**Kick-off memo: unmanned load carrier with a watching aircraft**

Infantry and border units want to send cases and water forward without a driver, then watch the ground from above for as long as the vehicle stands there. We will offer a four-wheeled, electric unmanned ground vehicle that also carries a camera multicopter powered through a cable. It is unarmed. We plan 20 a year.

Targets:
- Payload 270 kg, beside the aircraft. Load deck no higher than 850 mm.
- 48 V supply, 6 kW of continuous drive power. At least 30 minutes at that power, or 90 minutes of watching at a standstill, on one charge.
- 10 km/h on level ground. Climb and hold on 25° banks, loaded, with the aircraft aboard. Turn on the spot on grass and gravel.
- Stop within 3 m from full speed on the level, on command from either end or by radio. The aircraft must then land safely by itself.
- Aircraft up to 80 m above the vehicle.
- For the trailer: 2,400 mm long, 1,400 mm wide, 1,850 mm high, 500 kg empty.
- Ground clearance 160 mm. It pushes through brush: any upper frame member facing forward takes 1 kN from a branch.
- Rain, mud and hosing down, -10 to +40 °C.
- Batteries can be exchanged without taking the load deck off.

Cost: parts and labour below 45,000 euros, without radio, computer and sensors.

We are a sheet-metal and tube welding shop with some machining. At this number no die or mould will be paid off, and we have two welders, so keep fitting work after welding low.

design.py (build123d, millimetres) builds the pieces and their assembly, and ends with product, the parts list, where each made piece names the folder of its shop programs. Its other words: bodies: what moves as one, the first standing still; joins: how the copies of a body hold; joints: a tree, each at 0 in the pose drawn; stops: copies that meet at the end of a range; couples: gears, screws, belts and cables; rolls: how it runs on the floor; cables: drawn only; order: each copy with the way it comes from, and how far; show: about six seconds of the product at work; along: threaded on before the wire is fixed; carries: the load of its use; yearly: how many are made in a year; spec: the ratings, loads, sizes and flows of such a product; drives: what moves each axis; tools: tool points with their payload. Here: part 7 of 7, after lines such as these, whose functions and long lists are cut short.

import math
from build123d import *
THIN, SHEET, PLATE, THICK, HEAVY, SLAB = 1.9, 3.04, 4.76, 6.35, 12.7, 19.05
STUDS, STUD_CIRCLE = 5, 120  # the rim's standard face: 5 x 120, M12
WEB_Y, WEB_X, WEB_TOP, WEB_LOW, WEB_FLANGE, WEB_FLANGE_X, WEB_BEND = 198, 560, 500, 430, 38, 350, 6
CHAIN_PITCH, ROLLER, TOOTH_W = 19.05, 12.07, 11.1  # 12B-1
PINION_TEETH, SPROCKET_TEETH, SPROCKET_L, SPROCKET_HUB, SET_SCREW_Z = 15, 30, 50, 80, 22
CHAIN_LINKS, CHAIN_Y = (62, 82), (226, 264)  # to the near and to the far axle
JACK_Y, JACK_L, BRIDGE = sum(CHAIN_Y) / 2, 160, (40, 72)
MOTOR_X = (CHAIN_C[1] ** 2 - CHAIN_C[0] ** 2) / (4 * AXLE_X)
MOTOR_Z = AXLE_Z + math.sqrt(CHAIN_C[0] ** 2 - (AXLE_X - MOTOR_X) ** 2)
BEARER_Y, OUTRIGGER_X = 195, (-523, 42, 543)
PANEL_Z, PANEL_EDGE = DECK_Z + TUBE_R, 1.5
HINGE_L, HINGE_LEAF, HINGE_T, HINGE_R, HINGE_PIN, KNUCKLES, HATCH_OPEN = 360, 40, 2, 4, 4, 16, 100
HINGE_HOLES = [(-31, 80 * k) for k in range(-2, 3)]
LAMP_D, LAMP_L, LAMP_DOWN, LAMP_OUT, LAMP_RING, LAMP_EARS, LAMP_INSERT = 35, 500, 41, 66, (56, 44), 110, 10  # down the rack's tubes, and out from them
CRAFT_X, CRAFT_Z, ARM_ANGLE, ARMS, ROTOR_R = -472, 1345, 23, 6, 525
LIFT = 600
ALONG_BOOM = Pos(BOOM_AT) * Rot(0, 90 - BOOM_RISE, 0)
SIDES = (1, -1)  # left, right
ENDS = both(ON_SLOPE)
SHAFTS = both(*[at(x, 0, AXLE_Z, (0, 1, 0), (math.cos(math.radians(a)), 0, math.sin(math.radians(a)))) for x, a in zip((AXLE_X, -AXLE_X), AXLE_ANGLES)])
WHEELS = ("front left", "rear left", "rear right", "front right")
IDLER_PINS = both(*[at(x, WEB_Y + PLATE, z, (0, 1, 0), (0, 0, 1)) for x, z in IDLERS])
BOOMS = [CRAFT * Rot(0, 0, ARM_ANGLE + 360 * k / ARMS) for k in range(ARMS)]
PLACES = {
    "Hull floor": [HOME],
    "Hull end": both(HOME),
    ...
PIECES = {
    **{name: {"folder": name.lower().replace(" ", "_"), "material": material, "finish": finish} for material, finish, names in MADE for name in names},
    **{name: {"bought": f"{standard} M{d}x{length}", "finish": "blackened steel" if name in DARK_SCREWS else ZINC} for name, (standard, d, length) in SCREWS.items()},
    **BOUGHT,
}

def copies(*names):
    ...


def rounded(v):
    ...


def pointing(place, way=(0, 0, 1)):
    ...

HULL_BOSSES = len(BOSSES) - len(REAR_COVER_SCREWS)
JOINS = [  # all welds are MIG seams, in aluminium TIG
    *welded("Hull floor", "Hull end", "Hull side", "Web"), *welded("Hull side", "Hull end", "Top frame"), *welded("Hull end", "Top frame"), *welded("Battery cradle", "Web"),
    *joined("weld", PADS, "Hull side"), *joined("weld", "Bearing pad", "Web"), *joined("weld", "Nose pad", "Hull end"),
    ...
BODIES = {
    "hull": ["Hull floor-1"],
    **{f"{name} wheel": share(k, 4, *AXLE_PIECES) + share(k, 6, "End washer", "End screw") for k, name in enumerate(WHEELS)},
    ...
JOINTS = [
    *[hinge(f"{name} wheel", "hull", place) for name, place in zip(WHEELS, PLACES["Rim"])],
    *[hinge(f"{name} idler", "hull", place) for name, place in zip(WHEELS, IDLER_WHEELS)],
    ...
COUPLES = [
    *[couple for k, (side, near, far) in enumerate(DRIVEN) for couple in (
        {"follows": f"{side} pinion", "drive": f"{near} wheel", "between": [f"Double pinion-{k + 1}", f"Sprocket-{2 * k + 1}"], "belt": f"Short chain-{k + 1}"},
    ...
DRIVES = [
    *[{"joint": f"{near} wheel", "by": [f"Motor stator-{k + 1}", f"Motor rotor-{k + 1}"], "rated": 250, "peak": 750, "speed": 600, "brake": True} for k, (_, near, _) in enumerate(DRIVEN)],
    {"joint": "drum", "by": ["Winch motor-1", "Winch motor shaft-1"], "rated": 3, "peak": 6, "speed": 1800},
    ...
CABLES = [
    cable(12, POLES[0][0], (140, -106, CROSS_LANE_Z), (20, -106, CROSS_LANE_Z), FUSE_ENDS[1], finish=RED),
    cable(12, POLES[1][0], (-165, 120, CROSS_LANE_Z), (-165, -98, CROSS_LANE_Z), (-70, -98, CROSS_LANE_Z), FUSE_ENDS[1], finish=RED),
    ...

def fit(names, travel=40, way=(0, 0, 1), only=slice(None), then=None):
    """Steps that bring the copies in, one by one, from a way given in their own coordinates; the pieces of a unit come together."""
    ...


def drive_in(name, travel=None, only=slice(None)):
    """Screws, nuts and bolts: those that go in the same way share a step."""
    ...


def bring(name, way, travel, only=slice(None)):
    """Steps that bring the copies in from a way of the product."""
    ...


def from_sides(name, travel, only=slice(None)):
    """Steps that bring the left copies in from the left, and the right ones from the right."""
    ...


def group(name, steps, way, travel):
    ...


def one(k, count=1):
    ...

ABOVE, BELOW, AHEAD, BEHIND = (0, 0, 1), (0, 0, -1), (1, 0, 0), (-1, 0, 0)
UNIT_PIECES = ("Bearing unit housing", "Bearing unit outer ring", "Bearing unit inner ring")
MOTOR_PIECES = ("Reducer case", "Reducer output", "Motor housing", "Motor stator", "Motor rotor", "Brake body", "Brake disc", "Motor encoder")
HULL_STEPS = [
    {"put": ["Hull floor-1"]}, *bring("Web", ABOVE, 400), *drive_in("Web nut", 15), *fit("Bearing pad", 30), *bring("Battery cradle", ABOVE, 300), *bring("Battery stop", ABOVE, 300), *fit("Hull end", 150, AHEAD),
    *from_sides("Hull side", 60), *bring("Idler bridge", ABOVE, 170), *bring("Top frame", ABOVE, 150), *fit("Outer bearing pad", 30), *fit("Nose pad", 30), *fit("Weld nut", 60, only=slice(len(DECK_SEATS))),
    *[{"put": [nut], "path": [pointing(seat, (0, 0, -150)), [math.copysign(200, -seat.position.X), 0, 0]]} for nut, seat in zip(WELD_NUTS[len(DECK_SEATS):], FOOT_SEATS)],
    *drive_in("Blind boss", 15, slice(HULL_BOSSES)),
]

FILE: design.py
AXLE_STEPS = [step for k in range(4) for step in (
    *fit("Shaft seal", 30, only=one(k)),
    {"put": [f"Sprocket-{k + 1}"], "path": [pointing(SHAFTS[k], (0, 0, WEB_Y + PLATE + 1.5 - CHAIN_Y[k % 2] + (TOOTH_W / 2, SPROCKET_L - TOOTH_W / 2)[k % 2])), [0, 0, 480]]},
    *group(f"axle {k + 1}", [{"put": [f"Axle-{k + 1}"]}, *fit(UNIT_PIECES, 220, BELOW, one(2 * k))], pointing(SHAFTS[k]), 240),  # a sleeve covers its keyway on the way through the seal
    *drive_in("Bearing bolt", 35, one(2 * k, 4)), *fit("Sprocket key", 150, (-1, 0, 0), one(k)), *fit(UNIT_PIECES, 60, only=one(2 * k + 1)), *fit("Bearing bolt", 70, only=one(2 * k + 1, 4)),
    *fit("End washer", 20, only=one(k)), *drive_in("End screw", only=one(k)), *drive_in("Sprocket set screw", only=one(k)))]
MOTOR_STEPS = [
    *[step for k, pin in enumerate(IDLER_PINS) for step in (
        {"group": f"idler {k + 1}", "steps": [{"put": [f"Idler pin-{k + 1}"]}, *fit(("Idler sprocket", "Idler bearing"), 40, (BELOW, ABOVE)[k % 2], one(k)), *fit("Idler circlip", 25, (BELOW, ABOVE)[k % 2], one(k))]},
        {"put": [f"@idler {k + 1}"], "path": [rounded((SIDES[k // 2] * MOTOR_X - pin.position.X, 0, MOTOR_Z - pin.position.Z)), pointing(pin, (0, 0, 110))]})],
    *drive_in("Idler bolt", 30), *drive_in("Jack screw", JACK_L + 4), *fit(MOTOR_PIECES, 75, BELOW, then=(0, 0, 400)), *drive_in("Motor screw"), *fit("Double pinion", 100),
    *fit("End washer", 40, only=slice(4, 6)), *drive_in("End screw", only=slice(4, 6)),
    *[{"put": [chain], "in_place": "threaded"} for chain in copies("Short chain", "Long chain")],
]
SUPPLY_STEPS = [
    *bring("Battery mat", ABOVE, 420), *[step for k in range(2) for step in bring("Battery pad", ABOVE, 420, slice(5 * k + 1, 5 * k + 5))], *bring("Battery", ABOVE, 420),
    *bring("Battery pad", ABOVE, 170, slice(0, None, 5)), *bring("Battery strap", ABOVE, 170), *drive_in("Strap screw"),
    *group("power plate", [{"put": ["Power plate-1"]}, *fit("Converter"), *fit("Contactor"), *fit("Main fuse"), *fit("Branch fuses"), *fit("Busbar"), *fit("Safety relay"), *drive_in("Power unit screw"),
                           *drive_in("Standoff", 15), *drive_in("Standoff screw"), *fit("Stop board"), *drive_in("Board screw")], ABOVE, 170),
    *drive_in("Power plate screw"), *fit("Sink gasket", 20),
    *[step for k, (sink, vent, unit) in enumerate((("Heat sink", "Breather", "Charging socket"), ("Rear heat sink", "Gland", "Isolator"))) for step in group(f"heat sink {k + 1}", [
        {"put": copies(sink)}, *fit("Motor controller", only=one(k)), *drive_in("Controller screw", only=one(k, 4)),
        *drive_in("Socket", 20, slice(k, 1 + 2 * k)), *drive_in("Supply socket", 20, one(k, 2)), *drive_in("Bus socket", 20, one(k)), *drive_in("Reset button", 20, one(k)),
        *fit(vent, 20), *fit(unit), *drive_in("Panel screw", only=one(k, 2)), *fit("Sink handle", 30, (0, 1, 0), one(k, 2)), *drive_in("Handle screw", only=one(k, 4))], pointing(ENDS[k]), 80)],
    *drive_in("Sink screw"), {"group": "lid", "steps": [{"put": ["Hull lid-1"]}, *drive_in("Lid boss", 15)]},
    *[{"put": [name], "path": [[0, 0, 20], [1300, 0, 0]]} for name in ("Lid gasket-1", "@lid")], *drive_in("Lid screw"),
    *fit("Service gasket", 120), *fit("Service hatch", 120), *drive_in("Service screw"), *fit("Ethernet switch", 120), *fit("Inertial unit", 120), *drive_in("Unit screw"),
    *from_sides("Side plug", 30), *from_sides("Side cover", 30), *drive_in("Cover screw"),
]
DECK_STEPS = [
    {"put": ["Bearer-1"]}, *bring("Tie", ABOVE, 60), *bring("Bearer", (0, -1, 0), 60, one(1)), *from_sides("Outrigger", 40),
    *bring("Inner stringer", BELOW, 60), *bring("Outer stringer", BELOW, 60), *from_sides("Ring half", 620, slice(2)),
    *bring("Skirt", BELOW, 60), *fit("Bay end", 30), *bring("Deck panel", ABOVE, 60), *bring("Front strip", ABOVE, 40), *bring("Deck stop", ABOVE, 40),
    *bring("Sill", ABOVE, 40), *bring("Hinge sill", ABOVE, 40), *drive_in("Blind boss", 15, slice(HULL_BOSSES, None)),
    *bring("Post", ABOVE, 40), *bring("Ring half", ABOVE, 40, slice(2, 4)), *group("hoop", [{"put": ["Hoop-1"]}, *bring("Bow", AHEAD, 40)], ABOVE, 40),
    *[step for end, tube_name, rib in ((0, "Guard tube", "Guard rib"), (1, "Rack tube", "Rack rib")) for step in group(tube_name.split()[0].lower(), [
        {"put": [f"Cross tube-{end + 1}"]}, *from_sides(tube_name, 40), *bring(rib, BELOW, 40), *fit("Foot plate", 30, BELOW, one(end))], BELOW, 60)],
    *bring("Gusset", BEHIND, 40), *bring("Step", ABOVE, 40), *bring("Rack floor", BELOW, 30), *fit("Lifting eye", 30, (1, 1, 0)),
    *fit("Lashing eye", 30, (0, 1, 0)), *fit("Tube eye", 30, (0, 1, 0)), *fit("Rail loop", 30, (0, 1, 0)), *fit("Tow eye", 30, (0, 1, 0)),
]
WINCH_STEPS = [
    {"put": ["Winch frame-1"]}, *fit(("Level wind rail", "Level wind carriage"), 120, BELOW), *drive_in("Level wind screw"), *drive_in("Earth screw"),
    *fit("Drum", 120, (-1, 0, 0)), *fit("Bearing housing", 30), *fit(("Drum bearing outer ring", "Drum bearing inner ring"), 20), *drive_in("Housing screw"),
    *fit("Drum shaft", 180), *fit("Circlip", 30), *drive_in("Drum set screw", 35), {"put": ["Tether-1"], "in_place": "wound"}, *fit(("Slip ring", "Slip ring rotor"), 20), *drive_in("Slip ring screw"),
    *fit(("Winch motor", "Winch motor shaft"), 4, BELOW, then=(80, 0, 0)), *drive_in("Winch motor screw"), *fit("Motor pulley", 30), *fit("Drum pulley", 30, BELOW),
    *drive_in("Motor pulley screw"), *drive_in("Drum pulley screw"),
    {"put": ["Winch belt-1"], "in_place": "wound"},  # it is endless and goes on with the two pulleys, before the motor is shifted and tightened
]
BOX_LID_STEPS = [
    {"put": ["Box lid-1"]}, *group("winch", WINCH_STEPS, BELOW, 40), *drive_in("Winch screw"), *fit("Guide ring", 20), *fit(("Sheave bracket", "Sheave"), 20, BELOW), *drive_in("Guide screw"),
]
STATION_STEPS = [
    {"put": ["Box-1"]}, *fit("Booster", 20, then=(0, 0, 150)), *drive_in("Box washer", 20, slice(4, 6)), *drive_in("Booster screw"), *fit("Box gland", 20), *fit("Fan", 20, then=(0, 0, 150)), *drive_in("Fan screw"),
    *group("box lid", BOX_LID_STEPS, ABOVE, 170), *drive_in("Box lid screw"), *drive_in("Box lid nut", 30),
]
TRAY_STEPS = [
    {"put": ["Tray floor-1"]}, *fit("Tray side", 30, AHEAD), *fit("Tray end", 30, AHEAD), *bring("Tray leg", BELOW, 30), *bring("Leg foot", BELOW, 30), *bring("Box rail", BELOW, 30),
    *group("station", STATION_STEPS, BELOW, 230), *drive_in("Box washer", 190, slice(4)), *fit("Box screw", 190),
]

FITTING_STEPS = [
    *fit("Clamp saddle", 25), *fit("White saddle", 25), *fit("Sensor platform", 25), *fit("Satellite antenna", 20), *fit("Lidar", 20),
    *fit("Lamp bracket", 25), *drive_in("Lamp insert", 14), *fit("Clamp cap", 25), *fit("White cap", 25),
    *drive_in("Clamp screw"), *drive_in("Platform screw"), *drive_in("Spare clamp screw"), *drive_in("Spare clamp nut", 15), *fit("Left antenna", 20), *fit("Middle antenna", 20), *fit("Right antenna", 20), *fit("Driving camera", 15),
    {"put": copies("Rear lamp", "Lamp cap"), "from": [0, -1, 0], "travel": LAMP_L + 20}, *drive_in("Lamp screw"), *drive_in("Lamp nut", 12),
    *bring("Loudspeaker bracket", ABOVE, 30), *bring("U-bolt", BELOW, 60), *drive_in("U-bolt nut", 20), *fit("Loudspeaker", 20), *drive_in("Loudspeaker screw"),
    *fit("Front stop bracket", 15, BELOW), *fit("Rear stop bracket", 120), *drive_in("Bracket screw"), *fit("Stop base", 60), *drive_in("Stop screw"), *fit(("Stop lid", "Stop collar", "Stop head"), 30),
    *fit(("Dome foot", "Dome"), 30, then=(-110, 0, 0)), *fit(("Depth camera", "Depth camera glass"), 30), *fit("Stand screw", 70), *fit("Computer", 30), *fit("Radio", 30), *drive_in("Bay screw"), *drive_in("Bay nut", 15),
    *bring("Name plate", (1, 0, 1), 30), *drive_in("Name plate screw"), *drive_in("Name plate nut", 15), *drive_in("Bay grommet", 15), *drive_in("Deck grommet", 15),
]
HATCH_STEPS = [
    {"put": ["Hatch-1"]}, *bring("Hatch rib", BELOW, 30), *bring("Hatch stop", ABOVE, 40), *bring("Hatch seal", BELOW, 50), *fit(("Hinge fixed leaf", "Hinge moving leaf"), 50),
    *drive_in("Hinge screw", only=one(0, len(HINGE_HOLES))), *drive_in("Hinge nut", 15, one(0, len(HINGE_HOLES))),
    *fit(("Latch body", "Latch spindle"), 60), *fit("Latch nut", 60), *fit("Latch cam", 15, BELOW), *drive_in("Cam screw"),
]
COVER_STEPS = [
    *fit("Hatch pad"), {"group": "hatch", "steps": HATCH_STEPS}, {"put": ["@hatch"], "path": [[20, 0, 0], [0, 0, 70]]},
    *fit("Hinge screw", 20, only=one(1, len(HINGE_HOLES)), then=(0, 0, 70)), *drive_in("Hinge nut", 15, one(1, len(HINGE_HOLES))),
    *group("rear cover", [{"put": ["Rear cover-1"]}, *bring("Rear cover seal", BELOW, 30), *fit("Data unit", 30), *drive_in("Data unit screw"), *fit("Data plug", 15)], ABOVE, 60), *drive_in("Rear cover screw"),
]
UNDERCARRIAGE_STEPS = [
    {"put": ["Camera carrier-1"]}, *fit("Craft switch", 20), *fit("Switch nut", 15), *bring("Craft rail", AHEAD, 320),
    *group("tether bridge", [{"put": ["Tether bridge-1"]}, *fit("Tether grip", 20), *fit("Grip nut", 25)], AHEAD, 130), *fit(("Gimbal base", "Gimbal yoke", "Gimbal camera"), 20, BELOW), *drive_in("Gimbal screw"),
    *bring("Skid block", BEHIND, 70, slice(2)), *bring("Skid block", AHEAD, 70, slice(2, 4)), *drive_in("Block insert", 12), *drive_in("Collar screw"), *drive_in("Collar nut", 12),
    *bring("Skid", ABOVE, 40), *fit("Shoe", 25, BELOW),
]
CRAFT_STEPS = [
    {"put": ["Craft plate-1"]}, *fit("Craft bush", 15, BELOW), *fit("Craft body"), *fit("Power module", 130), *drive_in("Body screw"), *group("undercarriage", UNDERCARRIAGE_STEPS, BELOW, 30), *drive_in("Block screw"),
    *fit("Shelf", 100), *drive_in("Shelf screw"), *fit("Reserve pad", 90), *fit("Reserve battery", 90), *fit("Speed controller", 90), *fit("Flight controller", 90),
    *[step for k, boom in enumerate(BOOMS) for step in group(f"sleeve {k + 1}", [
        {"put": [f"Arm sleeve-{k + 1}"]}, *fit("Sleeve insert", 12, only=one(k)), *fit(("Arm socket", "Arm plug"), 85, BEHIND, one(k))], pointing(boom, AHEAD), 45)],
    *fit("Sleeve screw", 20),
    *[step for k, boom in enumerate(PLACES["Boom"]) for step in group(f"arm {k + 1}", [
        {"put": [f"Boom-{k + 1}"]}, *fit("Arm catch", 100, AHEAD, one(k)), *fit("Motor pod", 45, pointing(ALONG_BOOM), one(k))], pointing(boom), 75)],
    *fit(("Outrunner base", "Outrunner windings", "Outrunner bell"), 30), *drive_in("Outrunner screw"), *fit("Left-hand propeller", 15), *fit("Right-hand propeller", 15), *drive_in("Propeller screw"),
    *fit("Canopy", 30), *drive_in("Canopy screw", 30), *fit("Craft antenna", 20),
]
WHEEL_STEPS = [
    *fit("Hub key", 15), *[step for k in range(4) for step in group(f"hub {k + 1}", [{"put": [f"Hub-{k + 1}"]}, *drive_in("Wheel stud", only=one(k, STUDS))], pointing(SHAFTS[k]), 110)],
    *drive_in("Axle washer", 35), *drive_in("Axle nut", 30), *fit("Cross pin", 45), *fit(("Rim", "Tyre"), 260), *drive_in("Wheel nut", 25),
]
# Every screw in a tapped hole goes in with threadlocker, which also seals the bearing bolts; those in plastic and in nylon-insert nuts go in dry.
ORDER = [
    *HULL_STEPS, *AXLE_STEPS, *MOTOR_STEPS, *SUPPLY_STEPS,
    *group("deck", [*DECK_STEPS, *COVER_STEPS, *FITTING_STEPS, *group("tray", TRAY_STEPS, ABOVE, 260), *drive_in("Leg screw")], ABOVE, 400),
    *bring("Deck shim", ABOVE, 60), *drive_in("Deck washer", 20), *drive_in("Deck screw"), *drive_in("Foot bolt"), *fit("Plug", 15), *fit("Supply plug", 15), *fit("Bus plug", 15),
    *WHEEL_STEPS, *group("aircraft", CRAFT_STEPS, ABOVE, 120),
    *[{"put": [piece], "in_place": "tied"} for piece in copies("Cable tie", "Twin cable tie")],
    {"put": copies("Vest", "Front pouch", "Side pouch", "Belly pouch"), "in_place": "tied"},  # its shoulder straps are buckled over the hoop
]


def spin(turns):
    return {f"rotor {k + 1}": 360 * turns * (-1, 1)[k % 2] for k in range(ARMS)}


product = {
    "name": "RAM-Platform SR-001 unmanned ground vehicle with tethered hexacopter",
    "yearly": 20,
    "pieces": PIECES,
    "bodies": BODIES,
    "joins": JOINS,
    "joints": JOINTS,
    "stops": [{"joint": "hatch", "at": HATCH_OPEN, "between": copies("Hinge moving leaf", "Hinge fixed leaf")}],
    "couples": COUPLES,
    "drives": DRIVES,
    "rolls": {"along": [1, 0, 0], "wheels": [[f"{name} wheel", f"Tyre-{k + 1}"] for k, name in enumerate(WHEELS)]},
    "tools": [{"on": "Tie-2", "at": [OUTRIGGER_X[1], 0, PANEL_Z], "payload_kg": 270}],
    "carries": [{"on": copies(name), "newtons": 2650} for name in ("Deck panel", "Hatch")],
    "cables": CABLES,
    "order": ORDER,
    "show": [
        {"move": {"roll": 900}, "seconds": 2},
        {"move": spin(2), "seconds": 0.8},
        {"move": {**spin(7), "lift": LIFT, "drum": 580, "sheave": -1370, "level wind": 4}, "seconds": 1.6, "steady": True},
        {"move": {**spin(12), "pan": 180, "tilt": -75}, "seconds": 1.6, "steady": True},
        {"move": {**spin(17), "lift": 0, "drum": 0, "sheave": 0, "level wind": 0, "pan": 0, "tilt": 0}, "seconds": 1.6, "steady": True},
    ],
    "spec": {"grams": 380000, "volts": 48, "watts": 6000},  # the mass is an estimate: 330 kg of vehicle and 50 kg of tether station and aircraft
}
